**Kick-off: remote-controlled tracked slope mower, 800 mm cut**

Our dealers' customers keep dams, road banks and orchards. On steep ground they still mow on foot or from a tractor, and both cause accidents. We need a radio-controlled machine whose operator stands clear, at up to 200 m. We plan 300 a year.

**Work**
- Mow banks of up to 30°, up, down and across, at 4.5 km/h or more on level ground.
- Set the cut from the handset, from 30 to 250 mm at least.
- Refuel no more than once an hour.
- Survive a hidden stump: 2,600 N, level, on the front edge of the cutting deck.
- Leave wet turf whole: no more than 20 kPa mean ground pressure on the level.

**Limits**
- 1,400 mm wide and 1,500 mm long, for the usual trailer.
- 800 mm high at any cutting height, handset removed, for orchard branches.
- 400 kg, for the trailer's ramps.
- Rain, wet clippings, dust and vibration are normal.

**Given**
- Track drive is electric: 48 V, 2,400 W in total.
- We have a supply contract for a 608 cc vertical-shaft petrol engine. It has four M10 holes on a 254 mm circle, and a shaft of 25.4 mm, 79 mm long, with a 1/4 inch key and a 7/16-20 UNF thread in its end.
- Blade guarding follows ISO 5395. Blade tips stay within the 96.5 m/s of ANSI B71.1.

**Money and service**
The list price is about €11,000. After the dealer's margin that leaves €5,500 for parts and labour, and €15,000 for tooling in all. Dealers have hand tools and a hoist; they must be able to change blades and running gear, and get spares without waiting for us.

Processes and suppliers are open. Please come back with a layout, the load cases behind it, and a plain list of what it will not do.

**Design reasoning**

**What a 30° bank asks**

I budget 337 kg, or 3,306 N. Climbing 30° takes 3,306 × sin 30° = 1,650 N, plus about 290 N of rolling drag at a coefficient of 0.1: 1,940 N in all. On the level, with a grip of 0.8, the tracks can push 2,650 N, which agrees with the stump load. Across the bank the lower track carries more than half the weight, and on a hump it may briefly take it all.

**Deck between the tracks, engine on the deck**

A deck ahead of the tracks could cut their path too, if they stood within its 800 mm. But the deck is 851 mm long and the tracks 1,244 mm, far beyond 1,500 mm. So the deck hangs between the tracks, which also spreads them to 1,210 mm for stability. The price is that the tracks run outside the 800 mm cut, and passes must overlap.

An engine fixed to the frame would have to clear the deck at its highest, with its mounting face at least 317 mm up, and would need a sliding shaft. Standing on the deck it drives the cutter directly, and sinks with it until that face is 116 mm above the ground. The lift then carries about 100 kg, which I accept.

**Current for a whole day**

Four 12 V, 20 Ah batteries hold 960 Wh, which is at best 24 minutes at 2,400 W. A belt-driven 2,500 W generator therefore feeds the 48 V rail. Pulleys of 140 and 80 mm turn it at 2,200 × 140/80 = 3,850 rpm. Lead batteries suffice as a buffer and serve the cost aim. The tank holds 591 × 63 × 173 mm = 6.4 litres. At 7.4 kW and 0.47 l/kWh that is about 1.8 hours.

**Track drives beside a wide box**

Three batteries abreast make the control box 596 mm wide and leave 127 mm between it and each drive plate. A motor in line with a planetary gearbox does not fit, since the motor with its brake is already 185 mm long. A size 63 worm gearbox lets it stand upright, and costs less.

Each 1,200 W motor gives 3.8 N m at 3,000 rpm. Through 25:1, at 82 % efficiency, that is 78 N m. The twelve-tooth sprocket moves the track 720 mm a turn, so 120 rpm gives 5.2 km/h. The pair pulls 2 × 78/0.115 = 1,360 N, enough for about 18° within the motors' rating. At full speed that draws 60 A, of which the generator gives 50, so a long climb must be a little slower. A 30° climb needs 111 N m each, within the 200 N m peak but beyond the rating, so the driver cuts back when a motor is hot. The gearbox's own peak rating must be confirmed. The spring-applied brake holds 8 × 25 = 200 N m, against 95 N m needed to stand on 30°.

At peak the track pulls 1,750 N on a sprocket 44.5 mm outboard of its 6205 bearing. The bearing takes about 2,430 N, and only some 680 N reaches the gearbox. The 25 mm shaft of 42CrMo4 sees about 65 MPa in torsion and 51 MPa in bending, before keyway effects and track tension.

**Tracks that stay on and keep off the turf**

A 150 mm track with 733 mm on the ground presses with 3,306/(2 × 150 × 733) = 15 kPa; one of 100 mm would give 22.5. Front and rear road wheels are fixed. The middle pair rocks 5° each way on a bogie, so it follows humps without the cost of springs. The idler's fork slides in a square tube against an M16 screw, and runs back 40 mm to let the track off.

Eight wheels a machine make 2,400 a year. Turning each from solid would start with a 12 kg slug, so they are sand cast in ductile iron and only their rims, faces and bearing seats are turned. Each runs on two sealed 6005 bearings. Spacers pressed into the bearings hold the stack together while the wheel goes in, and an axle with lock nuts then clamps it.

**A frame from laser and saw**

At 300 a year and €15,000 of tooling, a drawn deck or pressed frame is out. Rails and beams are 50 × 3 mm square tube. Most other frame and deck pieces are laser cut, where needed folded to an inside radius of one thickness, and welded. Outriggers reach over the deck to the track channels. With all the weight on one track, two outriggers share 3,306 N. Their paired S355 plates are weakest at the neck, 8 × 26.5 mm and 95 mm from the load, and see 3,306 × 95/2 over 1,870 mm³ = 84 MPa there, against a yield of 355. The side push in a turn, which acts some 330 mm lower, must still be added.

**Lifting 260 mm, and meeting a stump**

Four bell cranks, tied front to rear, carry the deck on hangers. One 12 V actuator a side pushes the tie through die springs that soften bumps. It uses 109 of its 115 mm stroke. The mean force is 100 × 9.81 × 260/(2 × 109) = 1,170 N each. I estimate a peak of 1,400 N against the rated 2,500. The screws lock themselves, and Hall sensors keep the sides in step.

Hangers swing fore and aft, so they cannot resist a stump. Two 30 mm guide rods do. With the deck fully lowered and the stump in the middle, each takes 1,300 N at about 272 mm above its socket: 1,300 × 272/2,650 = 133 MPa. At a corner one rod may take 3,400 N, or about 350 MPa. Normalised C45 of this thickness yields at 305 MPa and might bend, so the rods are of quenched and tempered 42CrMo4, which yields at 750 MPa. The sockets are bored after welding, in one setting, so that the rods stand parallel. The bush plates find their place on the rods before they are bolted down.

**Blades below the speed limit**

At 2,300 rpm and 400 mm radius the tips would run at 96.3 m/s, and 4 rpm more would break the limit. The engine is therefore governed at 2,200 rpm: 92.2 m/s leaves 4.7 % for overshoot, at some 4 % less power. Two hardened 42CrMo4 blades swing, so that they fold back from a stone. Each pulls about 6.9 kN, or 44 MPa on its M16 screw. The side walls end 4 mm below the cut, and a steel strip behind the front flaps reaches equally low. The generator takes about 2.9 kW at full load and leaves the cutter some 4.5. I first left out a clutch and blade brake to save cost and height, but safety needs both.

**Leads to a moving deck**

Generator, starter and ignition leads unplug from keyed sockets in the box's front, and cross to the deck in a slack bow that lies level at half lift. The fuel hose bows on the other side. Lamp and lift leads are tied along the rails. The stop button drops the contactor, closes the brakes, earths the ignition and shuts the fuel valve. The aerial stands on the steel box's roof, clear of its screening.

**Building and servicing it**

The frame and box are welded and coated, then electrics, wheels and drives go on. The deck is built up with its engine and raised from below. Guide plates, springs, hangers, actuators and ties follow, then the tracks, and last the tank and lid. Blades come off from below. Wheels come out once the track is off and their axles are drawn. A belt goes in through the end covers, with the generator lifted out and the cutter taken off. Bearings, belt, gearboxes and actuators are catalogue sizes that dealers can buy.

**Check against the brief**

- Cut 800 mm, with tips at 400 mm radius; 48 V, 2 × 1,200 W; given engine, on its 254 mm circle and 25.4 mm shaft: met.
- Cut height: met, 20 to 280 mm against 30 to 250.
- Speed: met by gearing, 5.2 km/h against 4.5.
- 30° banks: partly missed. It climbs 18° without end, a little below full speed, and 30° only for minutes by estimate. For 30° without end, even at the brief's 400 kg, each motor must give 111/(25 × 0.82) × 400/337 = 6.4 N m continuously, at a slower climb to stay within 2,400 W; it will be heavier and dearer. The driver must then give 30 × 6.4/3.8 = 51 A a motor, where it is now rated for 40, and the gearbox's continuous rating must be confirmed. I expect it to rear at about 40°, nose uphill. Grip, side stability and engine oil supply are to be tested; the engine's maker must first state the tilt it allows.
- Size: met, 1,256 mm over the bogie axles, 1,271 mm long, and 725 mm high at the highest cut, against 1,400, 1,500 and 800.
- Mass: 337 kg budgeted, to be weighed. Clutch and stronger motors come on top, with 63 kg left for them.
- Ground pressure: met at that mass, 15 kPa against 20, and at 400 kg, 18 kPa.
- Stump: by calculation the rods hold, with 133 MPa when it meets the middle of the front edge and about 350 MPa at a corner, against the 750 MPa at which they yield. That is to be tested, as are the deck's front lip and the welds.
- Refuelling: by estimate 1.8 hours on the level, against one. Across a 30° bank with the right side low, some 2.4 l lies beyond the tap, which leaves about 1.2 hours. Consumption and radio range: to be tested.
- Tip speed: 92.2 m/s at the governed 2,200 rpm, against 96.5. That leaves 4.7 % for overshoot, so it is not shown until the governor's highest speed is tested; it must stay under 2,303 rpm. The generator, rated at 4,000 rpm, turns at 3,850, so its 50 A must be checked. Guarding: wall depth follows ISO 5395; the rest is to be tested. The blades turn whenever the engine runs, and may take 6 to 10 s to stop, so a safe stop is missed. An electric clutch with a brake must go between belt pulley and cutter, let go at the stop button or a lost radio signal, and stop the blades in the time ISO 5395 allows. Only 36 mm of shaft is left below the pulley, so the cutter needs bearings of its own and the engine a higher stand, for which 800 − 669 = 131 mm is free above the engine at the highest cut; height and cost have to be worked out.
- Dealer service: access is provided for, to be tested with hand tools. Spares without waiting: missed for blades, wheels and sprockets, which are made to our drawings, unless dealers stock them.
- Cost and tooling: not costed; both must be priced against €5,500 and €15,000. Lead batteries, worm gearboxes and laser-cut sheet serve them; the rods of 42CrMo4 cost more than C45, and the clutch, the cutter's bearings and the stronger motors and driver will add to the cost.

Other weak spots: the deck does not float, so the lowest cuts are for level ground; whether banks need them must be asked of the buyer. The box is vented and drained, not sealed against a jet. Its fan draws in dust and spray through open slots, so a filter and hoods must be added; rain, clippings, dust and vibration are then to be tested. The tall deck springs work up to an estimated 850 MPa, with little margin against fatigue; their life must be worked out, and coils added if it falls short.

The model that follows still has the weaker motors and no clutch. Both hold up its release: the clutch for safety, the motors for the brief's bank.

design.py (build123d, millimetres) builds the pieces and their assembly, and ends with product, the parts list, where each made piece names the folder of its shop programs. Its other words: bodies: what moves as one, the first standing still; joins: how the copies of a body hold; joints: a tree, each at 0 in the pose drawn; stops: copies that meet at the end of a range; loops: pins that close a linkage; couples: gears, screws, belts and cables; springs: their two ends; cables: drawn only; order: each copy with the way it comes from, and how far; show: about six seconds of the product at work; yearly: how many are made in a year; spec: the ratings, loads, sizes and flows of such a product; drives: what moves each axis. Part 1 of 5:

FILE: design.py
"""Remote-controlled tracked slope mower, 800 mm cut. The bumper is at -y, the left side at +x; the crankshaft is the z axis."""

import functools
import itertools
import math

from build123d import *


SIDES = (1, -1)  # left, right

# Frame of square tube
TUBE, TUBE_WALL, TUBE_R = 50, 3, 6
FRAME_Z = 347
FRAME_TOP = FRAME_Z + TUBE / 2
RAIL_X = 360
RAIL_IN, RAIL_OUT = RAIL_X - TUBE / 2, RAIL_X + TUBE / 2
FRONT_BEAM_Y, REAR_BEAM_Y = -457, 430
RAIL_START, RAIL_END = FRONT_BEAM_Y + TUBE / 2, 492
CAP_T = 3
DRAIN_HOLE, RAIL_DRAIN_Y = 6, (-415, 480)  # under each tube: welding gas and water get out
CABLE_TIE_Y, CABLE_TIE_W, CABLE_TIE_T, RAIL_LEAD = (-290, -100, 255), 4.8, 1.3, 5  # the leads to lift and lamps lie on top of the rails
CRUSH_D = 18  # sleeves in the front beam take the pull of the bumper's bolts
OUTRIGGER_Y, OUTRIGGER_SPAN, OUTRIGGER_T = (-196, 329), 80, 8
PAD_L, PAD_H, ROOT_PAD_T = 116, 48, 8  # spreads an outrigger's root over the rail's wall and into its corners
OUTRIGGER_TOP = ((RAIL_OUT + ROOT_PAD_T, 366), (423, 366), (486, 290), (570, 290), (604, 246))
OUTRIGGER_NECK, OUTRIGGER_TOE = (425, 322), 178
COVER_T = 3

# Undercarriage
TRACK_X = 530
TRACK_W, TRACK_PITCH, TRACK_LINKS = 150, 60, 45
CARCASS, CORD_DEPTH, LUG_H, GUIDE_H = 17, 6, 17, 20
POCKET_W, POCKET_L, GUIDE_GAP = 22, 34, 27
WHEEL_R, WHEEL_W, WHEEL_RIM, WHEEL_WAIST_R, WHEEL_RECESS_R, WHEEL_RECESS = 70, 98, 20, 30, 58, 8
WHEEL_ROOT_R, WHEEL_ROOT_W, WHEEL_WAIST_W = 38, 50, 34
WHEEL_Z = WHEEL_R + CARCASS + LUG_H
FRONT_WHEEL_Y, REAR_WHEEL_Y = -365, 368
BOGIE_Y, BOGIE_Z, BOGIE_REACH, BOGIE_SWING = 7, 171, 123, 5
IDLER_Y, IDLER_Z, IDLER_R, IDLER_RIM_W, IDLER_RIM_R = -460, 237, 100, 24, 86
IDLER_WEB, IDLER_HUB_D, IDLER_HUB_W = 10, 64, 44
SPROCKET_Y, SPROCKET_Z, SPROCKET_TEETH, SPROCKET_ROOT_R, SPROCKET_TIP_R, SPROCKET_T = 507, 243, 12, 108.5, 124, 15
ROLLER_Y, ROLLER_R, ROLLER_W = -25, 33, 24
CHANNEL_W, CHANNEL_T, CHANNEL_TOP, CHANNEL_FOOT = 116, 4, 201, 82
CHANNEL_START, CHANNEL_END = -349, 378
IDLER_NOTCH_W, IDLER_NOTCH_L = 30, 27  # lets the idler run back
ROCKER_T, ROCKER_GAP, ROCKER_BUSH_D, JOURNAL_D, BOGIE_FIT = 8, 2, 34, 28, 0.1
BOGIE_TUBE_D, BOGIE_TUBE_BORE = 30, 20.5  # welded across the channel, from inside; the pivot's axle clamps the journals to its ends
AXLE_D, ROLLER_AXLE_D, AXLE_FIT, SEAT_PRESS = 20, 12, 0.02, 0.02  # the outer rings turn: seats N7; axles g6
WHEEL_BEARING, ROLLER_BEARING, DRIVE_BEARING = (25, 47, 12), (15, 32, 9), (25, 52, 15)  # 6005, 6002, 6205
SPACER_D, ROLLER_SPACER_D = 31, 20
SPACER_PRESS, SPACER_NOSE, ENTRY = 0.01, 2.5, 0.3  # a spacer's spigot is pressed through its bearing into the sleeve; the axle's nuts close the entry gap
FORK_GAP, FORK_T, FORK_BACK_Y, FORK_BACK_T, FORK_LOW, FORK_HIGH = 56, 6, -358, 8, 204, 288
SHEATH_WALL, SHEATH_START, SHEATH_END = 4, -310, -130
SLIDER, SLIDER_END, PLUG_T = 40, -174, 12  # the idler runs back 40, which slackens the track by 67; its horns take 47 to pass
SLIDER_L, SLIDER_Z = SLIDER_END - FORK_BACK_Y - FORK_BACK_T, CHANNEL_TOP + SHEATH_WALL + SLIDER / 2
ANCHOR_Y, ANCHOR_T, ANCHOR_H, BRACE_H, TENSION_ROD = -88, 8, 48, 36, 150

# Track drives: size 63 worm gearbox, 130-frame motor with bolts on a circle of 145
GEAR_X, GEAR_HALF, GEAR_CENTRES, GEAR_RATIO = 372, 53, 63, 25
GEAR_SPIGOT, GEAR_PCD, GEAR_TAP, GEAR_FLANGE_Z = 80, 95, 14, 112  # the side face of an NMRV 063: spigot 80 h8, M8 x 14 on 95
SPIGOT_FIT = 0.03  # gearbox and bearing housing centre in one bore of the drive plate
DRIVE_PLATE_T = 10
DRIVE_PLATE_X = GEAR_X + GEAR_HALF + DRIVE_PLATE_T  # outer face
DRIVE_STRUT_Y, STRUT_L = 462, GEAR_X + GEAR_HALF - RAIL_OUT
HOUSING_FLANGE_D, HOUSING_FLANGE_T, HOUSING_D, HOUSING_L, HOUSING_BORE, HOUSING_SPIGOT = 114, 8, 64, 65, 44, 4
SHAFT_D, COLLAR_D = 25, 32
SHAFT_START, COLLAR_START = GEAR_X - GEAR_HALF - 3, GEAR_X + GEAR_HALF + 5  # the 6205 alone locates the shaft, which floats in the hollow output with 2 to its collar
BEARING_SEAT, CIRCLIP_SLOT = 43, 2.15  # from the housing's flange to the bearing's shoulder
BEARING_X = DRIVE_PLATE_X + BEARING_SEAT
HUB_X, HUB_END, HUB_D, HUB_SEAT_D, HUB_NOSE_D, HUB_NOSE = BEARING_X + DRIVE_BEARING[2], 550, 52, 44, 38, 9
HUB_NOSE_CHAMFER = 2.3  # the nose passes the circlip and bears on the inner ring alone
SHAFT_END = HUB_END - 1
KEY_W, KEY_H, KEY_L, KEY_SINK, KEY_HUB = 8, 7, 40, 4, 3.3  # DIN 6885 A
KEY_X = (GEAR_X, 523)
END_WASHER_D, END_WASHER_T = 40, 6
MOTOR_Y, MOTOR_Z = SPROCKET_Y + GEAR_CENTRES, SPROCKET_Z + GEAR_FLANGE_Z
MOTOR_W, MOTOR_CORNER, MOTOR_FLANGE, MOTOR_BODY, MOTOR_CAP, MOTOR_PCD, MOTOR_SHAFT = 120, 28, 14, 129, 56, 145, 19

# Deck and cutter
CUT_WIDTH, CUT_HEIGHT, CUT_LOWEST, CUT_HIGHEST = 800, 159, 20, 280
DECK_Z, DECK_T, DECK_HALF, DECK_FRONT, DECK_REAR, DECK_WALL, DECK_LIP = 196, 4, 420, -431, 420, 41, 28  # the walls end 4 below the cut, as ISO 5395 asks
FLAPS, FLAP_PITCH, FLAP_W, FLAP_H, FLAP_T, FLAP_SCREW_DROP = 10, 82, 80, 60, 5, 19  # at the lowest cuts they bend back and brush the ground
OUTLET_FLAPS = 3  # the clippings leave at both rear corners, each behind this many flaps
STRIP_T, STRIP_H = 6, 18  # the front strip reaches down as far as the walls: it stops stones, and keeps the flaps out of the blades
STAND_H, STAND_HALF, STAND_FOOT, STAND_START, STAND_END = 59, 145, 186, -130, 345
STAND_BOLT_X, STAND_BOLT_Y = 169, (-75, 75, 315)
ENGINE_Z, ENGINE_PCD = DECK_Z + STAND_H, 254
CRANK_D, CRANK_L, CRANK_SHOULDER, CRANK_KEY = 25.4, 79, 15, 6.35  # 1 inch shaft, 1/4 inch key, 7/16-20 UNF end
CRANK_BOLT, CRANK_KEY_HUB, GENERATOR_KEY_HUB = 11.11, 2.9, 2.3
PULLEY_Z, ENGINE_PULLEY_D, GENERATOR_PULLEY_D, PULLEY_W = 222, 140, 80, 20
BELT_W, BELT_H, BELT_RISE, GROOVE_DEPTH = 13, 8, 3.3, 12  # section A
GROOVE_ANGLE = {ENGINE_PULLEY_D: 38, GENERATOR_PULLEY_D: 34}  # ISO 4183
ENGINE_PULLEY_HUB, GENERATOR_PULLEY_HUB = 50, 36
GENERATOR_Y, GENERATOR_D, GENERATOR_H, GENERATOR_EAR, GENERATOR_SHAFT, GENERATOR_KEY = 260, 140, 118, 90, 17, 5
GENERATOR_SWING, GENERATOR_OPENING = 10, 92  # degrees each way; the pulley passes the opening
GENERATOR_CLAMP_W, GENERATOR_CLAMP_T = 24, 8  # a tapped plate under the stand, so that the belt is set from above
HOOD_T, HOOD_START, HOOD_END, HOOD_TOP, HOOD_FOOT = 3, 176, 356, 388, 214
BELT_COVER_T, BELT_COVER_EAR, BELT_COVER_SCREW, BELT_COVER_PLAY = 2, 40, 25, 0.1  # a cover shuts each end of the stand
COVER_SCREW_Y = (STAND_START + BELT_COVER_SCREW, STAND_END - BELT_COVER_SCREW)
HOOD_SCREW_Y, HOOD_SCREW_Z = (200, COVER_SCREW_Y[1]), 227
BLADE_T, BLADE_W, BLADE_PIVOT, BLADE_BEVEL = 5, 60, 215, 30
ENGINE_RPM = 2200  # governed: the blades' tips run at 92.2 m/s, which leaves 4.7 % for overshoot below the limit of ANSI B71.1
BLADE_BOLT, BLADE_BUSH_D, BLADE_PLAY = 16, 34, 0.5  # a blade pulls with 6.9 kN
BLADE_FLANGE_D, BLADE_FLANGE_T, BLADE_BOLT_HEAD = 50, 3, 33.6  # the screw's countersunk head lies flush in the hardened bush, above the walls' lower edge
HOLDER_Z, HOLDER_T, HOLDER_W, HOLDER_MIDDLE = CUT_HEIGHT + BLADE_T + 1, 12, 60, 100
CUTTER_HUB_D, CUTTER_SEAT_D, CUTTER_RECESS_D, CUTTER_RECESS = 60, 52, 42, 9  # the recess keeps the cutter bolt above the cut
CUTTER_HUB_TOP = PULLEY_Z - PULLEY_W / 2

# Deck lift
PIVOT_Y, PIVOT_Z = (-390, 215), 353
CRANK_WAIST, CRANK_TOP, CRANK_KNEE, CRANK_TIP = (7, 52), (-8, 72), (110, 59), (172, 9)  # waist, tie pin, elbow and hanger pin, from the pivot
CRANK_T, PIN_D, PIN_HOLE, BUSH_D, BUSH_L = 6, 16, 16.2, 18, 20
HANGER_X, HANGER_T, HANGER_W, HANGER_GAP, HANGER_PIN_D = 316, 10, 26, 11, 12
LUG_BACK, LUG_RISE = 142, 22
SLEEVE_D, SLEEVE_FIT, SLEEVE_START, SLEEVE_END = 25, 0.1, 328, 388
OUTER_CRANK_X = SLEEVE_END + 0.5 + CRANK_T / 2
CRANK_TUBE_D, CRANK_TUBE_START, CRANK_TUBE_END = 28, 300, 395
TIE_H, TIE_W, TIE_T, TIE_OVER = 46, 16, 3, 22
TIE_Z = PIVOT_Z + CRANK_TOP[1]
TIE_X = (CRANK_TUBE_START - 0.5, CRANK_TUBE_END + 0.5)  # the faces of the two webs
YOKE_Y, YOKE_T, YOKE_H = -188, 8, 40
TENON_H, TENON_L, TENON_PLAY = 20, 11, 0.3
CUSHION_D, CUSHION_BORE, CUSHION_REAR, CUSHION_FRONT = 30, 15, 22.5, 45  # fitted from 25 and 50, each with 880 N; the deck closes the rear one by 20 %, a bump of 2 g by 29 %, of 32 % allowed
CUSHION_GUIDE_D, CUSHION_GUIDE_L, CUSHION_FLANGE = 14.5, 30, 2
PUSH_ROD_D, PUSH_SHANK, PUSH_THREAD, PUSH_HEAD_D, PUSH_HEAD_L, PUSH_PIN, PUSH_SLOT, PUSH_SLOT_DEPTH = 12, 98, 30, 30, 28, 16, 10.4, 23
PUSH_Y = YOKE_Y + YOKE_T + CUSHION_FLANGE + CUSHION_REAR
ACTUATOR_Y, ACTUATOR_Z, ACTUATOR_SHUT, ACTUATOR_STROKE, ACTUATOR_PIN_D = 141, 420, 220, 115, 10  # the loaded lift uses 223 to 333; the controller stops it there, the end switches beyond
ACTUATOR_ROD, ACTUATOR_TUBE, ACTUATOR_MOTOR, ACTUATOR_OFFSET, ACTUATOR_EYE, ACTUATOR_TAIL, ACTUATOR_GEAR = 20, 30, 42, 36, 20, 28, 32
EAR_T = 6
GUIDE_X, GUIDE_Y, GUIDE_D, GUIDE_TOP, GUIDE_STUD = 254, -16, 30, 582, 22  # the tracks' full push on the lowered deck bends each rod with 135 MPa, or one with 350 at a corner, so they are quenched and tempered
GUIDE_PLATE_Z, GUIDE_PLATE_T, GUIDE_BUSH_D, GUIDE_FLANGE_D, GUIDE_FLANGE_T = 359, 8, 38, 46, 3
GUIDE_PLAY, GUIDE_FIT = 0.6, 0.04  # the short bush lets the deck roll by 3 degrees; the rod's fit in its foot
GUIDE_BOLT_X, GUIDE_BOLT_SPAN, GUIDE_BOLT_HOLE = 312, 80, 14  # each plate finds its place on its rod, within 2 each way, and is then bolted down
LEDGE_W, LEDGE_L, LEDGE_T = 40, 112, 10
GUIDE_FOOT_D, GUIDE_FOOT_H, GUIDE_RELIEF = 45, 36, 3
RIB_W, RIB_H, RIB_T, RIB_START, RIB_END = 64, 30, 3, -216, 324  # carries the foot's moment along the deck to the hangers
SPRING_D, SPRING_WIRE, SPRING_COILS, SPRING_FREE = 38, 2.5, 18, 345  # shot-peened, since the lift works it from 37 to 850 MPa
SPRING_CAP_D, SPRING_CAP_T = 40, 4
GUIDE_L = GUIDE_TOP - DECK_Z
SPRING_Z = GUIDE_PLATE_Z + GUIDE_PLATE_T + GUIDE_FLANGE_T
PIN_HEAD_T, PIN_TAIL, END_PLAY = 3, 5, 0.8
CLIPS = {16: (12, 23, 1.3), 12: (9, 18.5, 1.1), 10: (8, 16, 1)}  # DIN 6799 by pin: groove, outside, thickness

# Bumper and lamp panel
BUMPER_D, BUMPER_WALL, BUMPER_Y, BUMPER_Z, BUMPER_HALF, BUMPER_BEND_R = 38, 2.5, -602, 408, 406, 95
BUMPER_SWEEP, BUMPER_RISE, BUMPER_TIP = 32, 22, 164  # degrees back, degrees up, length from the corner
STUB, STUB_WALL, STUB_R, STUB_X = 30, 2, 4, 235
FOOT_T, FOOT_W, FOOT_BOLTS = 6, 112, 80
PANEL_Y, PANEL_T, PANEL_HALF, PANEL_TOP, PANEL_DEPTH = -478, 2, 268, 542, 58
NOTCH_TOP, NOTCH_FOOT, NOTCH_Z = 85, 52, 450
SLOTS, SLOT_PITCH, SLOT_H, SLOT_L, SLOT_Z = 5, 18, 13, 160, 492
LAMP_X, LAMP_W, LAMP_H, LAMP_D, LAMP_SCREW_Z, LAMP_SCREWS = 178, 140, 74, 48, 436, 30
LAMP_POST_Y, POST_T = -446, 6

# Tank and control box
TANK_HALF, TANK_FRONT, TANK_BACK, TANK_FOOT, TANK_TOP, TANK_T = 298, 386, 452, 444, 620, 1.5
DIAMOND, DIAMOND_PITCH, DIAMOND_Z, BEAD_W, BEAD_H = 60, 82, 522, 3, 1.5
NECK_X, NECK_Y, NECK_D, NECK_BORE, NECK_H, NECK_THREAD = 252, 420, 42, 34, 22, 15
TAP_X, TAP_BOSS_D, TAP_BOSS_H = 71, 24, 12
TANK_POST_X, TANK_POST_Y, TANK_POST_W, TANK_POST_T, TANK_TAB_T = 205, 412, 56, 8, 4
TANK_STUD_X, TANK_STUD_Z, TANK_STUD_FOOT, TANK_STUD_L = 165, 594, 24, 14  # two studs tie the tank's top to the box
TANK_BOLTS = ((-11, 396), (11, 412))
BOX_HALF, BOX_FRONT, BOX_REAR, BOX_FOOT, BOX_TOP, BOX_EAVE, BOX_T, BOX_RETURN = 298, 455, 625, 205, 626, 605, 2, 22
BOX_SLOPE = math.degrees(math.atan2(BOX_TOP - BOX_EAVE, BOX_REAR - BOX_FRONT))
LID_SCREW_X = (-250, 0, 250)
GASKET_FREE, GASKET_T, GASKET_SIDE = 3, 2, 10
DRAIN_D, DRAIN_NOTCH, DRAIN_X, DRAIN_Y = 8, 10, 283, 500  # beside the batteries, under each vent
STAY_Y, STAY_T = 470, 4
VENT_Y, VENT_Z, FAN_SIZE, FAN_T, FAN_PITCH = 520, 500, 80, 25, 71.5
VENT_RADII, VENT_W, VENT_SPOKE = (14, 24, 34), 5, 5  # three rings of four slots: air comes in at the fan on the left, and leaves by the same slots on the right
SOCKET_Y, SOCKET_Z, SOCKET_D = 486, 580, 24
GAS_VENT_D, GAS_VENT_Y, GAS_VENT_Z = 5, 485, 610  # under the roof's highest edge, for the batteries' gas
GLAND_D, SIDE_GLAND_Y, SIDE_GLAND_Z = 20, 492, 384
BULKHEAD_D, BULKHEAD_Z, BULKHEAD_FRONT, PLUG_END = 25, 398, 14, 44  # keyed sockets in the box's front, and how far socket and plug stand out
BULKHEAD_X = (265, -265, -70, -112, -154)  # left and right lift and lamp, generator, ignition, starter
CONTROL_Y = 536
CONTROLS = {  # place on the roof, thread
    "isolator": ((255, CONTROL_Y), 22), "starter isolator": ((-212, CONTROL_Y), 22), "key": ((-162, 565), 19), "stop": ((-100, 575), 22),
    "meter": ((-35, CONTROL_Y), 28), "power": ((85, CONTROL_Y), 19), "aerial": ((-220, 488), 10)}
BATTERY, CLAMP_Y = (181, 77, 167), 540
BATTERY_AT = [(k * BATTERY[0], CLAMP_Y + row * BATTERY[1] / 2) for k, row in ((1, -1), (0, -1), (-1, -1), (1, 1), (0, 1))]  # four in series, then the starter battery
BATTERY_Z, TRAY_T, PAD_FREE, PAD_T = BOX_FOOT + BOX_T, 5, 10, 6.5
CLAMP_HALF, CLAMP_W, CLAMP_T, CLAMP_LIP, CLAMP_EAR = BOX_HALF - BOX_T - 0.5, 36, 3, 16, 36
CLAMP_Z = BATTERY_Z + BATTERY[2] + PAD_T
CHASSIS_T, CHASSIS_HALF, CHASSIS_Z, CHASSIS_H, CHASSIS_STUDS = 5, 268, 498, 164, (512, 144)
CHASSIS_Y = BOX_FRONT + BOX_T + CHASSIS_T
# On the equipment plate, seen from behind: middle, and screw holes about it
DRIVER_AT, DRIVER_HOLES = (-90, 0), [(x, y) for x in (-95, 95) for y in (-40, 40)]
CONTACTOR_AT, CONTACTOR_HOLES = (-228, 24), [(0, -32), (0, 32)]
FUSE_AT, FUSE_HOLES = (-222, -48), [(0, -26), (0, 26)]
BOARD_FUSE_AT, BOARD_FUSE_HOLES = (30, -72), [(-22, 0), (22, 0)]
STARTER_FUSE_AT, SHUNT_AT = (100, -72), (170, -72)  # with the board fuse's holes
REGULATOR_AT, REGULATOR_HOLES = (226, 0), [(0, -50), (0, 50)]
RECEIVER_AT, RECEIVER_HOLES = (105, 68), [(-28, 0), (28, 0)]
BOARD_AT, BOARD_HOLES = (105, -4), [(x, y) for x in (-75, 0, 75) for y in (-50, 50)]
BOARD_L, BOARD_W, BOARD_T, STANDOFF = 160, 110, 1.6, 10
BOARD_TERMINALS = {"supply": (-56, -48), "left lift": (-26, -48), "right lift": (20, -48), "lamps": (44, -48), "contactor": (60, -48),
                   "engine": (-48, 46), "stop": (-20, 48), "fan": (12, 48), "receiver": (30, 48), "driver": (54, 48)}
HANDSET_Y, HANDSET_W, HANDSET_H, HANDSET_D = 396, 160, 150, 46
STICK_X, STICK_Z, DISPLAY, DISPLAY_Z = 44, 92, (62, 34), 30

# Metric fasteners by thread: across flats, bolt head, nut, nut with its nylon ring, washer (bore, outside, thickness)
FLATS = {4: 7, 5: 8, 6: 10, 8: 13, 10: 16, 12: 18, 16: 24, 20: 30}
HEAD = {6: 4, 8: 5.3, 10: 6.4, 12: 7.5, 16: 10}
NUT = {4: 3.2, 5: 4.7, 6: 5.2, 8: 6.8, 10: 8.4, 12: 10.8, 16: 14.8, 20: 18}
LOCK_NUT = {4: 5, 5: 6.2, 6: 7, 8: 9.2, 10: 11.4, 12: 14.4, 16: 19.6, 20: 24}
WASHER = {6: (6.4, 17, 3), 10: (10.5, 25, 4), 12: (13, 24, 2.5), 20: (21, 37, 3)}
CLEAR = {3: 3.4, 4: 4.5, 5: 5.5, 6: 6.6, 8: 9, 10: 11, 12: 13, 16: 17}
CLINCH = {5: (6.4, 8.7, 2), 6: (8.7, 11, 4)}  # self-clinching nuts: shank, body, height

# Bore circlip, DIN 472
INTERNAL_CIRCLIP_T = 2  # ring thickness
INTERNAL_CIRCLIP_LUG = 6.7  # height of the lugs, across the ring
INTERNAL_CIRCLIP_B = 4.7  # ring's width opposite the gap
INTERNAL_CIRCLIP_HOLE = 2.5  # plier holes
INTERNAL_CIRCLIP_GROOVE = 55  # groove diameter
INTERNAL_CIRCLIP_GAP = 7.6  # gap between the lugs, fitted

# Stacks on the axles, from the middle of the track
WHEEL_HUB = WHEEL_W / 2 - WHEEL_RECESS
WHEEL_CLAMP, BOGIE_CLAMP, FORK_CLAMP = CHANNEL_W / 2, CHANNEL_W / 2 + ROCKER_GAP + ROCKER_T, FORK_GAP / 2 + FORK_T
BOGIE_SHOULDER = BOGIE_CLAMP + 0.3
AXLE_TIP, ROLLER_TIP = 30, 20

UP = (Align.CENTER, Align.CENTER, Align.MIN)
DOWN = (Align.CENTER, Align.CENTER, Align.MAX)


def polar(radius, degrees, about=(0, 0)):
    return (about[0] + radius * math.cos(math.radians(degrees)), about[1] + radius * math.sin(math.radians(degrees)))


def wraps(circles):
    """A band laid anticlockwise round circles (u, v, r): for each, the angles at which it runs on and off."""
    off = [math.degrees(math.atan2(b[1] - a[1], b[0] - a[0]) - math.acos((a[2] - b[2]) / math.dist(a[:2], b[:2])))
           for a, b in zip(circles, circles[1:] + circles[:1])]
    return [(on, on + (end - on) % 360) for on, end in zip(off[-1:] + off, off)]


def hull(circles, grow=0):
    """The outline of tangents and arcs round circles that are listed anticlockwise."""
    angles = wraps(circles)
    with BuildSketch() as outline:
        with BuildLine():
            for k, ((u, v, r), (on, off)) in enumerate(zip(circles, angles)):
                nu, nv, nr = circles[(k + 1) % len(circles)]
                ThreePointArc(*(polar(r + grow, a, (u, v)) for a in (on, (on + off) / 2, off)))
                Line(polar(r + grow, off, (u, v)), polar(nr + grow, off, (nu, nv)))
        make_face()
    return outline.sketch


def rounded(points):
    """A closed outline through corners (u, v) or (u, v, radius)."""
    with BuildSketch() as outline:
        with BuildLine():
            for run in corner_runs([p[:2] for p in points], [p[2] if len(p) > 2 else 0 for p in points], True):
                Line(*run) if len(run) == 2 else ThreePointArc(*run)
        make_face()
    return outline.sketch


def corner_runs(points, radii, closed):
    """Lines (two points) and arcs (three) along a polyline with rounded corners."""
    points, corners = [Vector(p) for p in points], []
    for k, (p, r) in enumerate(zip(points, radii)):
        if not r:
            corners.append((p,))
            continue
        back, on = (points[k - 1] - p).normalized(), (points[(k + 1) % len(points)] - p).normalized()
        half = math.acos(back.dot(on)) / 2
        corners.append((p + back * r / math.tan(half), p + (back + on).normalized() * (r / math.sin(half) - r), p + on * r / math.tan(half)))
    lines = [(a[-1], b[0]) for a, b in zip(corners, corners[1:] + corners[:closed]) if (a[-1] - b[0]).length > 1e-6]
    return lines + [c for c in corners if len(c) == 3]


def folded(points, t):
    """Section of sheet, t thick to the left of a line through these corners, bent to an inside radius of t."""
    points = [Vector(p) for p in points]
    ways = [(b - a).normalized() for a, b in zip(points, points[1:])]
    lefts = [Vector(-w.Y, w.X) for w in ways]
    steps = [(a + b) * (t / (1 + a.dot(b))) for a, b in zip(lefts[:1] + lefts, lefts + lefts[-1:])]
    turns = [0, *(1 if a.cross(b).Z > 0 else -1 for a, b in zip(ways, ways[1:])), 0]
    near = [(p.X, p.Y, {0: 0, 1: 2 * t, -1: t}[turn]) for p, turn in zip(points, turns)]
    far = [((p + s).X, (p + s).Y, {0: 0, 1: t, -1: 2 * t}[turn]) for p, s, turn in zip(points, steps, turns)]
    return rounded(near + far[::-1])


def tube_section(size, wall, radius):
    with BuildSketch() as section:
        RectangleRounded(size, size, radius)
        RectangleRounded(size - 2 * wall, size - 2 * wall, radius - wall, mode=Mode.SUBTRACT)
    return section.sketch


def turned(points):
    """A solid of revolution about z from its half section (radius, z)."""
    with BuildPart() as piece:
        with BuildSketch(Plane.XZ):
            add(rounded(points))
        revolve(axis=Axis.Z)
    return piece.part


def ring(outside, bore, length, edge=0.3):
    """A sleeve standing on z = 0, with its edges broken."""
    with BuildPart() as sleeve:
        Cylinder(outside / 2, length, align=UP)
        Hole(bore / 2)
        if edge:
            chamfer(sleeve.edges().filter_by(GeomType.CIRCLE), edge)
    return sleeve.part


TRACK_CIRCLES = [(SPROCKET_Y, SPROCKET_Z, SPROCKET_ROOT_R), (IDLER_Y, IDLER_Z, IDLER_R), (FRONT_WHEEL_Y, WHEEL_Z, WHEEL_R), (REAR_WHEEL_Y, WHEEL_Z, WHEEL_R)]
TOOTH_PHASE, TOP_RUN = wraps(TRACK_CIRCLES)[0]
ROLLER_Z = IDLER_Z + (IDLER_R - ROLLER_R - (ROLLER_Y - IDLER_Y) * math.cos(math.radians(TOP_RUN))) / math.sin(math.radians(TOP_RUN))
HANGER_TOP = [(y + CRANK_TIP[0], PIVOT_Z + CRANK_TIP[1]) for y in PIVOT_Y]
HANGER_FOOT = [(y + LUG_BACK, DECK_Z + LUG_RISE) for y in PIVOT_Y]
TIE_PIN_Y = [y + CRANK_TOP[0] for y in PIVOT_Y]
ROD_EYE = (PUSH_Y + PUSH_PIN, TIE_Z)
ACTUATOR_OPEN = math.dist(ROD_EYE, (ACTUATOR_Y, ACTUATOR_Z))
STUB_FOOT_Y = FRONT_BEAM_Y - TUBE / 2 - FOOT_T
STUB_L = math.hypot(STUB_FOOT_Y - BUMPER_Y, BUMPER_Z - FRAME_Z)
STUB_SLOPE = math.degrees(math.atan2(BUMPER_Z - FRAME_Z, STUB_FOOT_Y - BUMPER_Y))


# Frame

def drain(y=0):
    return (0, y, -TUBE / 2), (0, 0, 1), DRAIN_HOLE, TUBE_WALL


RAIL_HOLES = [((TUBE / 2, y, PIVOT_Z - FRAME_Z), (-1, 0, 0), SLEEVE_D, TUBE) for y in PIVOT_Y] + [drain(y) for y in RAIL_DRAIN_Y]
FRONT_BEAM_HOLES = [((s * STUB_X + k * FOOT_BOLTS / 2, TUBE / 2, 0), (0, -1, 0), CRUSH_D, TUBE) for s in SIDES for k in SIDES] + [drain()]
VENT_HOLE = [drain()]


def drilled_tube(plane, start, end, holes=(), wall=TUBE_WALL, size=TUBE, radius=TUBE_R):
    """Square tube along the plane's normal; a hole is its mouth, its way, its diameter and its depth."""
    with BuildPart() as tube:
        with BuildSketch(plane.offset(start)):
            add(tube_section(size, wall, radius))
        extrude(amount=end - start)
        for mouth, way, d, depth in holes:
            with Locations(Plane(mouth, z_dir=way)):
                Cylinder(d / 2, depth + 1, align=UP, mode=Mode.SUBTRACT)
    return tube.part


def make_side_rail():
    return drilled_tube(Plane.ZX, RAIL_START, RAIL_END, RAIL_HOLES)


def make_front_beam():
    return drilled_tube(Plane.YZ, CAP_T - RAIL_OUT, RAIL_OUT - CAP_T, FRONT_BEAM_HOLES)


def make_rear_beam():
    return drilled_tube(Plane.YZ, -RAIL_IN, RAIL_IN, VENT_HOLE)


def make_drive_strut():
    return drilled_tube(Plane.YZ, -STRUT_L / 2, STRUT_L / 2, VENT_HOLE)


def make_tube_cap():
    with BuildPart() as cap:
        with BuildSketch():
            RectangleRounded(TUBE - TUBE_WALL, TUBE - TUBE_WALL, TUBE_R - TUBE_WALL / 2)
        extrude(amount=CAP_T)
    return cap.part


def make_pivot_sleeve():
    return ring(SLEEVE_D - SLEEVE_FIT, BUSH_D, SLEEVE_END - SLEEVE_START, 0.5)


def make_crush_sleeve():
    return ring(CRUSH_D - SLEEVE_FIT, CLEAR[10], TUBE, 0.5)


def make_outrigger_pad():
    with BuildPart() as pad:
        with BuildSketch(Plane.YZ):
            RectangleRounded(PAD_L, PAD_H, 6)
        extrude(amount=ROOT_PAD_T)
    return pad.part


def make_outrigger_plate():
    """Reaches from the rail over the deck, under the top run of the track, and straddles the channel."""
    inner, outer, window = TRACK_X - CHANNEL_W / 2, TRACK_X + CHANNEL_W / 2, TUBE / 2 + 0.5
    nose = OUTRIGGER_TOP[-1][0]
    with BuildPart() as plate:
        with BuildSketch(Plane.XZ):
            add(rounded([*OUTRIGGER_TOP, (nose, OUTRIGGER_TOE + 16), (nose - 7, OUTRIGGER_TOE), (outer + 0.4, OUTRIGGER_TOE), (outer + 0.4, CHANNEL_TOP),
                         (TRACK_X + window, CHANNEL_TOP), (TRACK_X + window, CHANNEL_TOP + TUBE), (TRACK_X - window, CHANNEL_TOP + TUBE), (TRACK_X - window, CHANNEL_TOP),
                         (inner - 0.4, CHANNEL_TOP), (inner - 0.4, OUTRIGGER_TOE), (inner - 12, OUTRIGGER_TOE), (OUTRIGGER_NECK[0], 270), (*OUTRIGGER_NECK, 4),
                         (OUTRIGGER_TOP[0][0], OUTRIGGER_NECK[1])][::-1]))
        extrude(amount=OUTRIGGER_T / 2, both=True)
    return plate.part


def make_outrigger_cover():
    with BuildPart() as cover:
        with BuildSketch(Plane.XZ):
            add(folded([(x - 4 * (k > 0), z - 4) for k, (x, z) in enumerate(OUTRIGGER_TOP)][::-1], COVER_T))
        extrude(amount=(OUTRIGGER_SPAN - OUTRIGGER_T) / 2, both=True)
    return cover.part


def make_track_channel():
    half, boss, arch = CHANNEL_W / 2, WHEEL_Z - CHANNEL_FOOT, 22
    raised = Vector(BOGIE_REACH, WHEEL_Z - BOGIE_Z).rotate(Axis.Z, BOGIE_SWING)
    arch_z = BOGIE_Z + raised.Y - math.sqrt((arch - SPACER_D / 2) ** 2 - (raised.X - BOGIE_REACH) ** 2)  # the arches stop the bogie by its spacers
    with BuildPart() as channel:
        with BuildSketch(Plane.XZ):
            add(folded([(half, CHANNEL_FOOT), (half, CHANNEL_TOP), (-half, CHANNEL_TOP), (-half, CHANNEL_FOOT)], CHANNEL_T))
        extrude(amount=2 * REAR_WHEEL_Y, both=True)
        with BuildSketch(Plane.YZ):
            add(rounded([(CHANNEL_START, CHANNEL_TOP), (CHANNEL_START, CHANNEL_TOP - 14), (FRONT_WHEEL_Y - boss - 12, CHANNEL_FOOT, boss),
                         (REAR_WHEEL_Y + boss + 4, CHANNEL_FOOT, boss), (CHANNEL_END, CHANNEL_TOP - 14), (CHANNEL_END, CHANNEL_TOP)]))
            with Locations(*[(BOGIE_Y + s * BOGIE_REACH, arch_z - arch) for s in SIDES]):
                SlotCenterToCenter(2 * arch, 2 * arch, rotation=90, mode=Mode.SUBTRACT)
            with Locations((FRONT_WHEEL_Y, WHEEL_Z), (REAR_WHEEL_Y, WHEEL_Z)):
                Circle(AXLE_D / 2 + 0.2, mode=Mode.SUBTRACT)
            with Locations((BOGIE_Y, BOGIE_Z)):
                Circle(BOGIE_TUBE_D / 2 + 0.1, mode=Mode.SUBTRACT)
        extrude(amount=CHANNEL_W, both=True, mode=Mode.INTERSECT)
        with BuildSketch(Plane.XY.offset(CHANNEL_TOP)):
            with Locations((0, CHANNEL_START)):
                RectangleRounded(IDLER_NOTCH_W, 2 * IDLER_NOTCH_L, 5)
        extrude(amount=-CHANNEL_T, mode=Mode.SUBTRACT)
    return channel.part


def make_bogie_tube():
    return ring(BOGIE_TUBE_D, BOGIE_TUBE_BORE, CHANNEL_W, 0.5)


def make_tension_sheath():
    return drilled_tube(Plane.ZX, 0, SHEATH_END - SHEATH_START, wall=SHEATH_WALL, radius=2 * SHEATH_WALL)


def make_tension_anchor():
    half = FORK_CLAMP + 4
    with BuildPart() as anchor:
        with BuildSketch(Plane.XZ):
            add(rounded([(-half, 0), (half, 0), (half, ANCHOR_H, 10), (-half, ANCHOR_H, 10)]))
            with Locations((0, SLIDER_Z - CHANNEL_TOP)):
                Circle(CLEAR[16] / 2, mode=Mode.SUBTRACT)
        extrude(amount=ANCHOR_T / 2, both=True)
    return anchor.part


def make_roller_cheek():
    """Its foot runs forward and braces the tension anchor."""
    foot, toe = CHANNEL_TOP - ROLLER_Z, ANCHOR_Y + ANCHOR_T / 2 - ROLLER_Y
    with BuildPart() as cheek:
        with BuildSketch(Plane.YZ):
            add(rounded([(toe, foot), (30, foot), (20, 17, 15), (-20, 17, 15), (-27, foot + BRACE_H, 10), (toe, foot + BRACE_H)]))
            Circle(ROLLER_AXLE_D / 2 + 0.2, mode=Mode.SUBTRACT)
        extrude(amount=FORK_T / 2, both=True)
    return cheek.part


GEAR_BOLTS = [polar(GEAR_PCD / 2, 45 + 90 * k) for k in range(4)]


def make_drive_plate():
    front, top = OUTRIGGER_Y[1] + (OUTRIGGER_SPAN + OUTRIGGER_T) / 2 - SPROCKET_Y, FRAME_TOP - SPROCKET_Z
    strut = DRIVE_STRUT_Y - SPROCKET_Y
    with BuildPart() as plate:
        with BuildSketch(Plane.YZ):
            add(rounded([(front, 30), (-55, -66, 40), (66, -66, 50), (66, 66, 50), (strut + 40, 75, 10), (strut + 32, top + 4, 6), (strut - 32, top + 4, 6), (front, 105)]))
            Circle(GEAR_SPIGOT / 2, mode=Mode.SUBTRACT)
            with Locations(*GEAR_BOLTS):
                Circle(CLEAR[8] / 2, mode=Mode.SUBTRACT)
        extrude(amount=DRIVE_PLATE_T / 2, both=True)
    return plate.part


LEDGE_HOLES = [(GUIDE_BOLT_X - RAIL_IN + LEDGE_W / 2, s * GUIDE_BOLT_SPAN / 2) for s in SIDES]


def make_guide_ledge():
    with BuildPart() as ledge:
        with BuildSketch():
            add(rounded([(LEDGE_W / 2, -LEDGE_L / 2), (LEDGE_W / 2, LEDGE_L / 2), (-LEDGE_W / 2, LEDGE_L / 2, 8), (-LEDGE_W / 2, -LEDGE_L / 2, 8)]))
        extrude(amount=LEDGE_T)
        with Locations(*LEDGE_HOLES):
            Hole(10 / 2)
    return ledge.part


def make_guide_plate():
    bolts = [(GUIDE_BOLT_X - GUIDE_X, s * GUIDE_BOLT_SPAN / 2) for s in (-1, 1)]
    with BuildPart() as plate:
        with BuildSketch():
            add(hull([(0, 0, GUIDE_BUSH_D / 2 + 9), *[(*bolt, (LEDGE_L - GUIDE_BOLT_SPAN) / 2) for bolt in bolts]]))
            Circle(GUIDE_BUSH_D / 2, mode=Mode.SUBTRACT)
            with Locations(*bolts):
                Circle(GUIDE_BOLT_HOLE / 2, mode=Mode.SUBTRACT)
        extrude(amount=GUIDE_PLATE_T)
    return plate.part


def lug(rise, radius, foot, pin, thickness):
    """An upright plate with a pin hole at the origin; foot: the two ends of its base."""
    with BuildPart() as plate:
        with BuildSketch(Plane.YZ):
            add(rounded([(foot[0], -rise), (foot[1], -rise), (radius, radius, radius - 1), (-radius, radius, radius - 1)]))
            Circle(pin / 2 + 0.1, mode=Mode.SUBTRACT)
        extrude(amount=thickness / 2, both=True)
    return plate.part


def make_actuator_ear():
    """Raked back, between the actuator's case and the swing of the rear crank's tube; its pin hole is the origin."""
    foot = FRAME_TOP - ACTUATOR_Z
    with BuildPart() as ear:
        with BuildSketch(Plane.YZ):
            add(rounded([(-58, foot), (-19, foot), (19, 11, 11), (-7, 11, 8), (-24, -26, 12)]))
            Circle(ACTUATOR_PIN_D / 2 + 0.1, mode=Mode.SUBTRACT)
        extrude(amount=EAR_T / 2, both=True)
    return ear.part


def post(width, low, high, holes, d, thickness):
    """An upright flat with screw holes (x, z); its front face is y = 0."""
    with BuildPart() as flat:
        with BuildSketch(Plane.XZ):
            add(rounded([(-width / 2, min(low, high), 5 * (high < low)), (width / 2, min(low, high), 5 * (high < low)),
                         (width / 2, max(low, high), 5 * (high > low)), (-width / 2, max(low, high), 5 * (high > low))]))
            with Locations(*holes):
                Circle(d / 2, mode=Mode.SUBTRACT)
        extrude(amount=-thickness)
    return flat.part


TANK_POST_HOLES = [(x, z - FRAME_TOP) for x, z in TANK_BOLTS]
LAMP_POST_HOLES = [(s * LAMP_SCREWS / 2, LAMP_SCREW_Z - FRAME_TOP) for s in SIDES]


def make_tank_post():
    return post(TANK_POST_W, 0, TANK_FOOT - FRAME_TOP - 12, TANK_POST_HOLES, 8, TANK_POST_T)


def make_lamp_post():
    return post(TANK_POST_W, 0, LAMP_SCREW_Z - FRAME_TOP + 14, LAMP_POST_HOLES, 6, POST_T)


PANEL_OUTLINE = [(PANEL_HALF, FRAME_TOP), (PANEL_HALF, PANEL_TOP), (NOTCH_TOP, PANEL_TOP), (NOTCH_FOOT, NOTCH_Z),
                 (-NOTCH_FOOT, NOTCH_Z), (-NOTCH_TOP, PANEL_TOP), (-PANEL_HALF, PANEL_TOP), (-PANEL_HALF, FRAME_TOP)]


def make_lamp_panel():
    with BuildPart() as panel:
        with BuildSketch(Plane.XZ):
            add(rounded([(*p, r * PANEL_T) for p, r in zip(PANEL_OUTLINE, (0, 2, 2, 1, 1, 2, 2, 0))]))
            with Locations(*[(s * LAMP_X, SLOT_Z) for s in SIDES]):
                with GridLocations(0, SLOT_PITCH, 1, SLOTS):
                    RectangleRounded(SLOT_L, SLOT_H, 4, mode=Mode.SUBTRACT)
        extrude(amount=-PANEL_T)
    return panel.part


def make_lamp_hood():
    """One half of the rim behind the lamp panel; the halves meet in the notch."""
    with BuildPart() as hood:
        with BuildSketch(Plane.XZ):
            add(folded([*PANEL_OUTLINE[:4], (0, NOTCH_Z)], PANEL_T))
        extrude(amount=PANEL_DEPTH / 2, both=True)
    return hood.part


def bumper_corners():
    back, rise = math.radians(BUMPER_SWEEP), math.radians(BUMPER_RISE)
    tip = (BUMPER_HALF + BUMPER_TIP * math.cos(back), BUMPER_TIP * math.sin(back) * math.cos(rise), BUMPER_TIP * math.sin(back) * math.sin(rise))
    return [(-tip[0], *tip[1:]), (-BUMPER_HALF, 0, 0), (BUMPER_HALF, 0, 0), tip]


def make_bumper_tube():
    with BuildPart() as tube:
        with BuildLine() as path:
            FilletPolyline(*bumper_corners(), radius=BUMPER_BEND_R)
        with BuildSketch(Plane(path.line @ 0, z_dir=path.line % 0)):
            Circle(BUMPER_D / 2)
            Circle(BUMPER_D / 2 - BUMPER_WALL, mode=Mode.SUBTRACT)
        sweep()
    return tube.part


STUB_END = STUB_L - math.sqrt((BUMPER_D / 2) ** 2 - (STUB / 2) ** 2) - 0.5


def make_bumper_stub():
    """Along x: mitred to its foot, coped to the bumper."""
    with BuildPart() as stub:
        add(drilled_tube(Plane.YZ, -STUB, STUB_END, (), STUB_WALL, STUB, STUB_R))
        split(bisect_by=Plane((0, 0, 0), z_dir=(*polar(1, -STUB_SLOPE), 0)), keep=Keep.TOP)
        with Locations((STUB_L, 0, 0)):
            Cylinder(BUMPER_D / 2, 2 * STUB, mode=Mode.SUBTRACT)
    return stub.part


def make_bumper_foot():
    with BuildPart() as foot:
        with BuildSketch(Plane.XZ):
            RectangleRounded(FOOT_W, TUBE, 5)
            Circle(4, mode=Mode.SUBTRACT)  # vent for the stub
            with GridLocations(FOOT_BOLTS, 0, 2, 1):
                Circle(CLEAR[10] / 2, mode=Mode.SUBTRACT)
        extrude(amount=FOOT_T)
    return foot.part


# Control box and tank

def on_roof(name):
    """A fitting's place on the sloping top of the control box."""
    x, y = CONTROLS[name][0]
    return Location((x, y, BOX_TOP - (y - BOX_FRONT) * math.tan(math.radians(BOX_SLOPE))), (-BOX_SLOPE, 0, 0))


BOX_OUTLINE = [(BOX_REAR, BOX_EAVE), (BOX_FRONT, BOX_TOP), (BOX_FRONT, BOX_FOOT), (BOX_REAR, BOX_FOOT)]
LID_SCREWS = [(x, z) for z in (BOX_FOOT + 14, BOX_EAVE - 14) for x in LID_SCREW_X]
CHASSIS_STUD_AT = [(s * CHASSIS_STUDS[0] / 2, CHASSIS_Z + k * CHASSIS_STUDS[1] / 2) for s in SIDES for k in SIDES]
CLAMP_SCREW_Z = CLAMP_Z + CLAMP_EAR - 13
TANK_STUDS = [(s * TANK_STUD_X, TANK_STUD_Z) for s in SIDES]


def make_box_shell():
    with BuildPart() as shell:
        with BuildSketch(Plane.YZ):
            add(folded([(BOX_REAR, BOX_EAVE - BOX_RETURN - 2), *BOX_OUTLINE, (BOX_REAR, BOX_FOOT + BOX_RETURN + 2)], BOX_T))
        extrude(amount=BOX_HALF - BOX_T, both=True)
        with BuildSketch(Plane.XZ.offset(-BOX_FRONT)):
            with Locations(*[(x, BULKHEAD_Z) for x in BULKHEAD_X]):
                Circle(BULKHEAD_D / 2 + 0.15)
            with Locations(*CHASSIS_STUD_AT):
                Circle(3)
            with Locations(*TANK_STUDS):
                Circle(CLEAR[8] / 2)
        extrude(amount=-BOX_T, mode=Mode.SUBTRACT)
        with BuildSketch(Plane.XY.offset(BOX_FOOT)):
            with Locations((0, DRAIN_Y)):
                with GridLocations(2 * DRAIN_X, 0, 2, 1):
                    Circle(DRAIN_D / 2)
        extrude(amount=BOX_T, mode=Mode.SUBTRACT)
        with BuildSketch(Plane.XZ.offset(-BOX_REAR)):
            with Locations(*LID_SCREWS):
                Circle(CLINCH[5][0] / 2)
        extrude(amount=BOX_T, mode=Mode.SUBTRACT)
        for name, (_, thread) in CONTROLS.items():
            with Locations(on_roof(name)):
                Cylinder(thread / 2 + 0.15, 4 * BOX_T, mode=Mode.SUBTRACT)
    return shell.part


def vent_slots():
    with BuildSketch() as slots:
        for radius in VENT_RADII:
            gap = math.degrees(math.asin((VENT_W + VENT_SPOKE) / 2 / radius))
            for start in range(0, 360, 90):
                SlotArc(CenterArc((0, 0), radius, start + gap, 90 - 2 * gap, mode=Mode.PRIVATE), VENT_W)
    return slots.sketch


def box_side(with_fan):
    slots = vent_slots()
    with BuildPart() as side:
        with BuildSketch(Plane.YZ):
            add(rounded([(*p, 2 * BOX_T) for p in BOX_OUTLINE]))
            with Locations((VENT_Y, VENT_Z)):
                add(slots, mode=Mode.SUBTRACT)
                if with_fan:
                    with GridLocations(FAN_PITCH, FAN_PITCH, 2, 2):
                        Circle(CLEAR[4] / 2, mode=Mode.SUBTRACT)
            with Locations((SIDE_GLAND_Y, SIDE_GLAND_Z)):
                Circle(GLAND_D / 2 + 0.15, mode=Mode.SUBTRACT)
            with Locations((CLAMP_Y, CLAMP_SCREW_Z)):
                Circle(CLEAR[6] / 2, mode=Mode.SUBTRACT)
            if with_fan:
                with Locations((SOCKET_Y, SOCKET_Z)):
                    Circle(SOCKET_D / 2 + 0.15, mode=Mode.SUBTRACT)
            else:
                with Locations((GAS_VENT_Y, GAS_VENT_Z)):
                    with GridLocations(2 * GAS_VENT_D, 0, 4, 1):
                        Circle(GAS_VENT_D / 2, mode=Mode.SUBTRACT)
        extrude(amount=BOX_T / 2, both=True)
    return side.part


def make_left_box_side():
    return box_side(True)


def make_right_box_side():
    return box_side(False)


def make_box_stay():
    with BuildPart() as stay:
        with BuildSketch(Plane.XZ):
            Polygon((0, -42), (6, -42), (RAIL_IN - BOX_HALF, -19), (RAIL_IN - BOX_HALF, 16), (0, 16), align=None)
        extrude(amount=STAY_T / 2, both=True)
    return stay.part


def make_box_lid():
    with BuildPart() as lid:
        with BuildSketch(Plane.XZ):
            with Locations((0, (BOX_FOOT + BOX_EAVE) / 2)):
                RectangleRounded(2 * BOX_HALF, BOX_EAVE - BOX_FOOT, 5)
            with Locations(*LID_SCREWS):
                Circle(CLEAR[5] / 2, mode=Mode.SUBTRACT)
        extrude(amount=-BOX_T)
    return lid.part


def make_lid_gasket():
    """Glued to the lid; the lid's screws tighten on their nuts and squeeze it by a third"""
    height = BOX_EAVE - BOX_FOOT
    with BuildPart() as gasket:
        with BuildSketch(Plane.XZ):
            with Locations((0, (BOX_FOOT + BOX_EAVE) / 2)):
                RectangleRounded(2 * BOX_HALF, height, 5)
                RectangleRounded(2 * (BOX_HALF - GASKET_SIDE), height - 2 * (BOX_RETURN + BOX_T), 5, mode=Mode.SUBTRACT)
            with Locations(*LID_SCREWS):
                Circle(CLINCH[5][1] / 2 + 0.5, mode=Mode.SUBTRACT)
        extrude(amount=GASKET_FREE)
    return gasket.part


def make_battery_tray():
    """A rubber frame between the batteries and the walls of the box; it takes up their tolerance, and is notched at the drains"""
    with BuildPart() as tray:
        with BuildSketch():
            with Locations((0, CLAMP_Y)):
                RectangleRounded(2 * (BOX_HALF - BOX_T) - 2, BOX_REAR - BOX_FRONT - 2 * BOX_T - 1.2, 3)
            with Locations(*BATTERY_AT):
                Rectangle(*BATTERY[:2], mode=Mode.SUBTRACT)
            with Locations((0, DRAIN_Y)):
                RectangleRounded(2 * DRAIN_X + DRAIN_NOTCH, DRAIN_NOTCH, 3, mode=Mode.SUBTRACT)
        extrude(amount=TRAY_T)
    return tray.part

def make_battery_clamp():
    """A channel with an ear at each end"""
    half, bend = CLAMP_W / 2, 2 * CLAMP_T
    with BuildPart() as clamp:
        with BuildSketch(Plane.XZ):
            add(folded([(-CLAMP_HALF, CLAMP_EAR), (-CLAMP_HALF, 0), (CLAMP_HALF, 0), (CLAMP_HALF, CLAMP_EAR)], CLAMP_T))
        extrude(amount=half - bend, both=True)
        with BuildSketch(Plane.YZ):
            add(folded([(-half, CLAMP_LIP), (-half, 0), (half, 0), (half, CLAMP_LIP)], CLAMP_T))
        extrude(amount=CLAMP_HALF - 4 * bend, both=True)
        with BuildSketch(Plane.YZ):
            with Locations((0, CLAMP_SCREW_Z - CLAMP_Z)):
                Circle(CLEAR[6] / 2)
        extrude(amount=BOX_HALF, both=True, mode=Mode.SUBTRACT)
    return clamp.part


def make_battery_pad():
    """Foam, squeezed by a third under the clamp"""
    with BuildPart() as pad:
        Box(3 * BATTERY[0], CLAMP_W - 4 * CLAMP_T, PAD_FREE, align=DOWN)
    return pad.part


def spread(middle, holes):
    return [(middle[0] + x, middle[1] + y) for x, y in holes]


CHASSIS_M4 = [*spread(DRIVER_AT, DRIVER_HOLES), *spread(CONTACTOR_AT, CONTACTOR_HOLES), *spread(FUSE_AT, FUSE_HOLES),
              *spread(BOARD_FUSE_AT, BOARD_FUSE_HOLES), *spread(STARTER_FUSE_AT, BOARD_FUSE_HOLES), *spread(SHUNT_AT, BOARD_FUSE_HOLES),
              *spread(REGULATOR_AT, REGULATOR_HOLES), *spread(RECEIVER_AT, RECEIVER_HOLES)]
CHASSIS_M3 = spread(BOARD_AT, BOARD_HOLES)


def make_equipment_plate():
    with BuildPart() as plate:
        with BuildSketch():
            RectangleRounded(2 * CHASSIS_HALF, CHASSIS_H, 5)
            with GridLocations(*CHASSIS_STUDS, 2, 2):
                Circle(CLEAR[6] / 2, mode=Mode.SUBTRACT)
        extrude(amount=-CHASSIS_T)
        with Locations(*CHASSIS_M4):
            Hole(4 / 2)
        with Locations(*CHASSIS_M3):
            Hole(3 / 2)
    return plate.part


def make_control_board():
    with BuildPart() as board:
        with BuildSketch():
            Rectangle(BOARD_L, BOARD_W)
            with Locations(*BOARD_HOLES):
                Circle(3.2 / 2, mode=Mode.SUBTRACT)
        extrude(amount=BOARD_T)
    return board.part


def tank_beads():
    """Three linked diamonds stiffen the front: the ends (x, z) of each straight bead."""
    beads, gap, crossing = [], 7, DIAMOND - DIAMOND_PITCH / 2
    for middle in (-DIAMOND_PITCH, 0, DIAMOND_PITCH):
        for sx in SIDES:
            for sz in SIDES:
                dips = sx == sz and abs(middle + sx * DIAMOND_PITCH) <= DIAMOND_PITCH  # passes under its neighbour
                for start, end in ((gap, crossing - gap), (crossing + gap, DIAMOND - gap)) if dips else ((gap, DIAMOND - gap),):
                    beads.append([(middle + sx * (DIAMOND - k), DIAMOND_Z + sz * k) for k in (start, end)])
    return beads


def tank_wrap():
    """Top, front and floor, folded from one sheet."""
    with BuildPart() as shell:
        with BuildSketch(Plane.YZ):
            add(folded([(TANK_BACK, TANK_TOP), (TANK_FRONT, TANK_TOP), (TANK_FRONT, TANK_FOOT), (TANK_BACK, TANK_FOOT)], TANK_T))
        extrude(amount=TANK_HALF, both=True)
        with Locations((NECK_X, NECK_Y, TANK_TOP)):
            Cylinder((NECK_D - 2) / 2 + 0.1, 4 * TANK_T, mode=Mode.SUBTRACT)
        with Locations((TAP_X, NECK_Y, TANK_FOOT)):
            Cylinder(6, 4 * TANK_T, mode=Mode.SUBTRACT)
    return shell.part


def make_tank_shell():
    with BuildPart() as shell:
        add(tank_wrap())
        for sunk, mode in ((0, Mode.ADD), (TANK_T, Mode.SUBTRACT)):
            add([Plane(((a[0] + b[0]) / 2, TANK_FRONT + sunk, (a[1] + b[1]) / 2), (b[0] - a[0], 0, b[1] - a[1]), (0, -1, 0)) * bead(round(math.dist(a, b), 3))
                 for a, b in tank_beads()], mode=mode)
    return shell.part


@functools.cache
def bead(length):
    with BuildPart() as rib:
        for rise in (0, BEAD_H):
            with BuildSketch(Plane.XY.offset(rise)):
                RectangleRounded(length + 2 * (BEAD_H - rise), BEAD_W + 2 * (BEAD_H - rise), 1 + BEAD_H - rise)
        loft(ruled=True)
    return rib.part


def make_tank_back():
    with BuildPart() as back:
        Box(2 * TANK_HALF, TANK_T, TANK_TOP - TANK_FOOT - 2 * TANK_T)
    return back.part


def make_tank_end():
    depth, half = TANK_BACK - TANK_FRONT - 2 * TANK_T, (TANK_TOP - TANK_FOOT) / 2 - TANK_T
    with BuildPart() as end:
        with BuildSketch(Plane.YZ):
            add(rounded([(0, -half, TANK_T), (depth, -half), (depth, half), (0, half, TANK_T)]))
        extrude(amount=TANK_T / 2, both=True)
    return end.part


def make_tank_neck():
    """M42 x 2 for the locking cap; the spigot sits in the tank's top."""
    r, bore = NECK_D / 2, NECK_BORE / 2
    return turned([(bore, -TANK_T), (r - 1, -TANK_T), (r - 1, 0), (r, 0), (r, NECK_H - 1.5), (r - 1.5, NECK_H), (bore, NECK_H)])


def make_tap_boss():
    """Tapped M12 for the fuel tap."""
    r, edge = TAP_BOSS_D / 2, 0.5
    return turned([(6, edge), (6 + edge, 0), (r - edge, 0), (r, edge), (r, TAP_BOSS_H - edge), (r - edge, TAP_BOSS_H), (6, TAP_BOSS_H)])


def make_tank_stud():
    """M6 on a foot that is welded to the tank's back and spaces it from the box"""
    foot = TANK_BACK - BOX_FRONT
    return turned([(0, foot), (TANK_STUD_FOOT / 2, foot), (TANK_STUD_FOOT / 2, 0), (3, 0), (3, TANK_STUD_L - 0.6), (2.4, TANK_STUD_L), (0, TANK_STUD_L)])


def make_tank_tab():
    return post(TANK_POST_W, TANK_FOOT - FRAME_TOP, 10, TANK_POST_HOLES, CLEAR[8], TANK_TAB_T)


# Wheels, axles and tensioners

def bearing_bore(half, bearing):
    """Half section of a hub's bore, from its upper face down: a seat at each end and a shoulder between."""
    seat, shoulder, floor = (bearing[1] - SEAT_PRESS) / 2, bearing[1] / 2 - 3, half - bearing[2]
    upper = [(seat + 0.5, half), (seat, half - 0.5), (seat, floor), (shoulder, floor)]
    return upper + [(r, -z) for r, z in upper[::-1]]


def wheel_outline():
    """Upper half of a road wheel's outside, from the waist to the hub face."""
    face, inner = WHEEL_W / 2, WHEEL_W / 2 - WHEEL_RIM
    return [(WHEEL_WAIST_R, WHEEL_WAIST_W / 2), (WHEEL_ROOT_R, WHEEL_ROOT_W / 2), (WHEEL_R - 2, inner), (WHEEL_R, inner + 2), (WHEEL_R, face - 2), (WHEEL_R - 2, face),
            (WHEEL_RECESS_R + 4, face), (WHEEL_RECESS_R - 4, WHEEL_HUB)]


def make_road_wheel():
    upper = wheel_outline()
    return turned([(r, -z) for r, z in upper[::-1]] + upper + bearing_bore(WHEEL_HUB, WHEEL_BEARING))


def idler_outline():
    rim, web, hub = IDLER_RIM_W / 2, IDLER_WEB / 2, IDLER_HUB_W / 2
    return [(IDLER_R, rim - 2), (IDLER_R - 2, rim), (IDLER_RIM_R, rim), (IDLER_RIM_R - 3, web, 4), (IDLER_HUB_D / 2 + 2, web, 6), (IDLER_HUB_D / 2, hub)]


def make_idler():
    upper = idler_outline()
    return turned([(p[0], -p[1], *p[2:]) for p in upper[::-1]] + upper + bearing_bore(IDLER_HUB_W / 2, WHEEL_BEARING))


def make_carrier_roller():
    half = ROLLER_W / 2
    return turned([(ROLLER_R - 1.5, -half), (ROLLER_R, 1.5 - half), (ROLLER_R, half - 1.5), (ROLLER_R - 1.5, half)] + bearing_bore(half, ROLLER_BEARING))


SLEEVES = {  # outside, bore, length
    "wheel": (SPACER_D, WHEEL_BEARING[0] + 0.2, 2 * (WHEEL_HUB - WHEEL_BEARING[2])),
    "idler": (SPACER_D, WHEEL_BEARING[0] + 0.2, IDLER_HUB_W - 2 * WHEEL_BEARING[2]),
    "roller": (ROLLER_SPACER_D, ROLLER_BEARING[0] + 0.2, ROLLER_W - 2 * ROLLER_BEARING[2]),
    "journal": (JOURNAL_D - BOGIE_FIT, AXLE_D, BOGIE_SHOULDER - CHANNEL_W / 2),
}
SPACERS = {  # outside, bore, length outside the bearing, bearing
    "wheel": (SPACER_D, AXLE_D, WHEEL_CLAMP - CHANNEL_T - WHEEL_HUB - ENTRY, WHEEL_BEARING),
    "bogie": (SPACER_D, AXLE_D, BOGIE_CLAMP - ROCKER_T - WHEEL_HUB, WHEEL_BEARING),  # the rockers are loose until it is in
    "idler": (SPACER_D, AXLE_D, (FORK_GAP - IDLER_HUB_W) / 2 - ENTRY, WHEEL_BEARING),
    "roller": (ROLLER_SPACER_D, ROLLER_AXLE_D, (FORK_GAP - ROLLER_W) / 2 - ENTRY, ROLLER_BEARING),
}
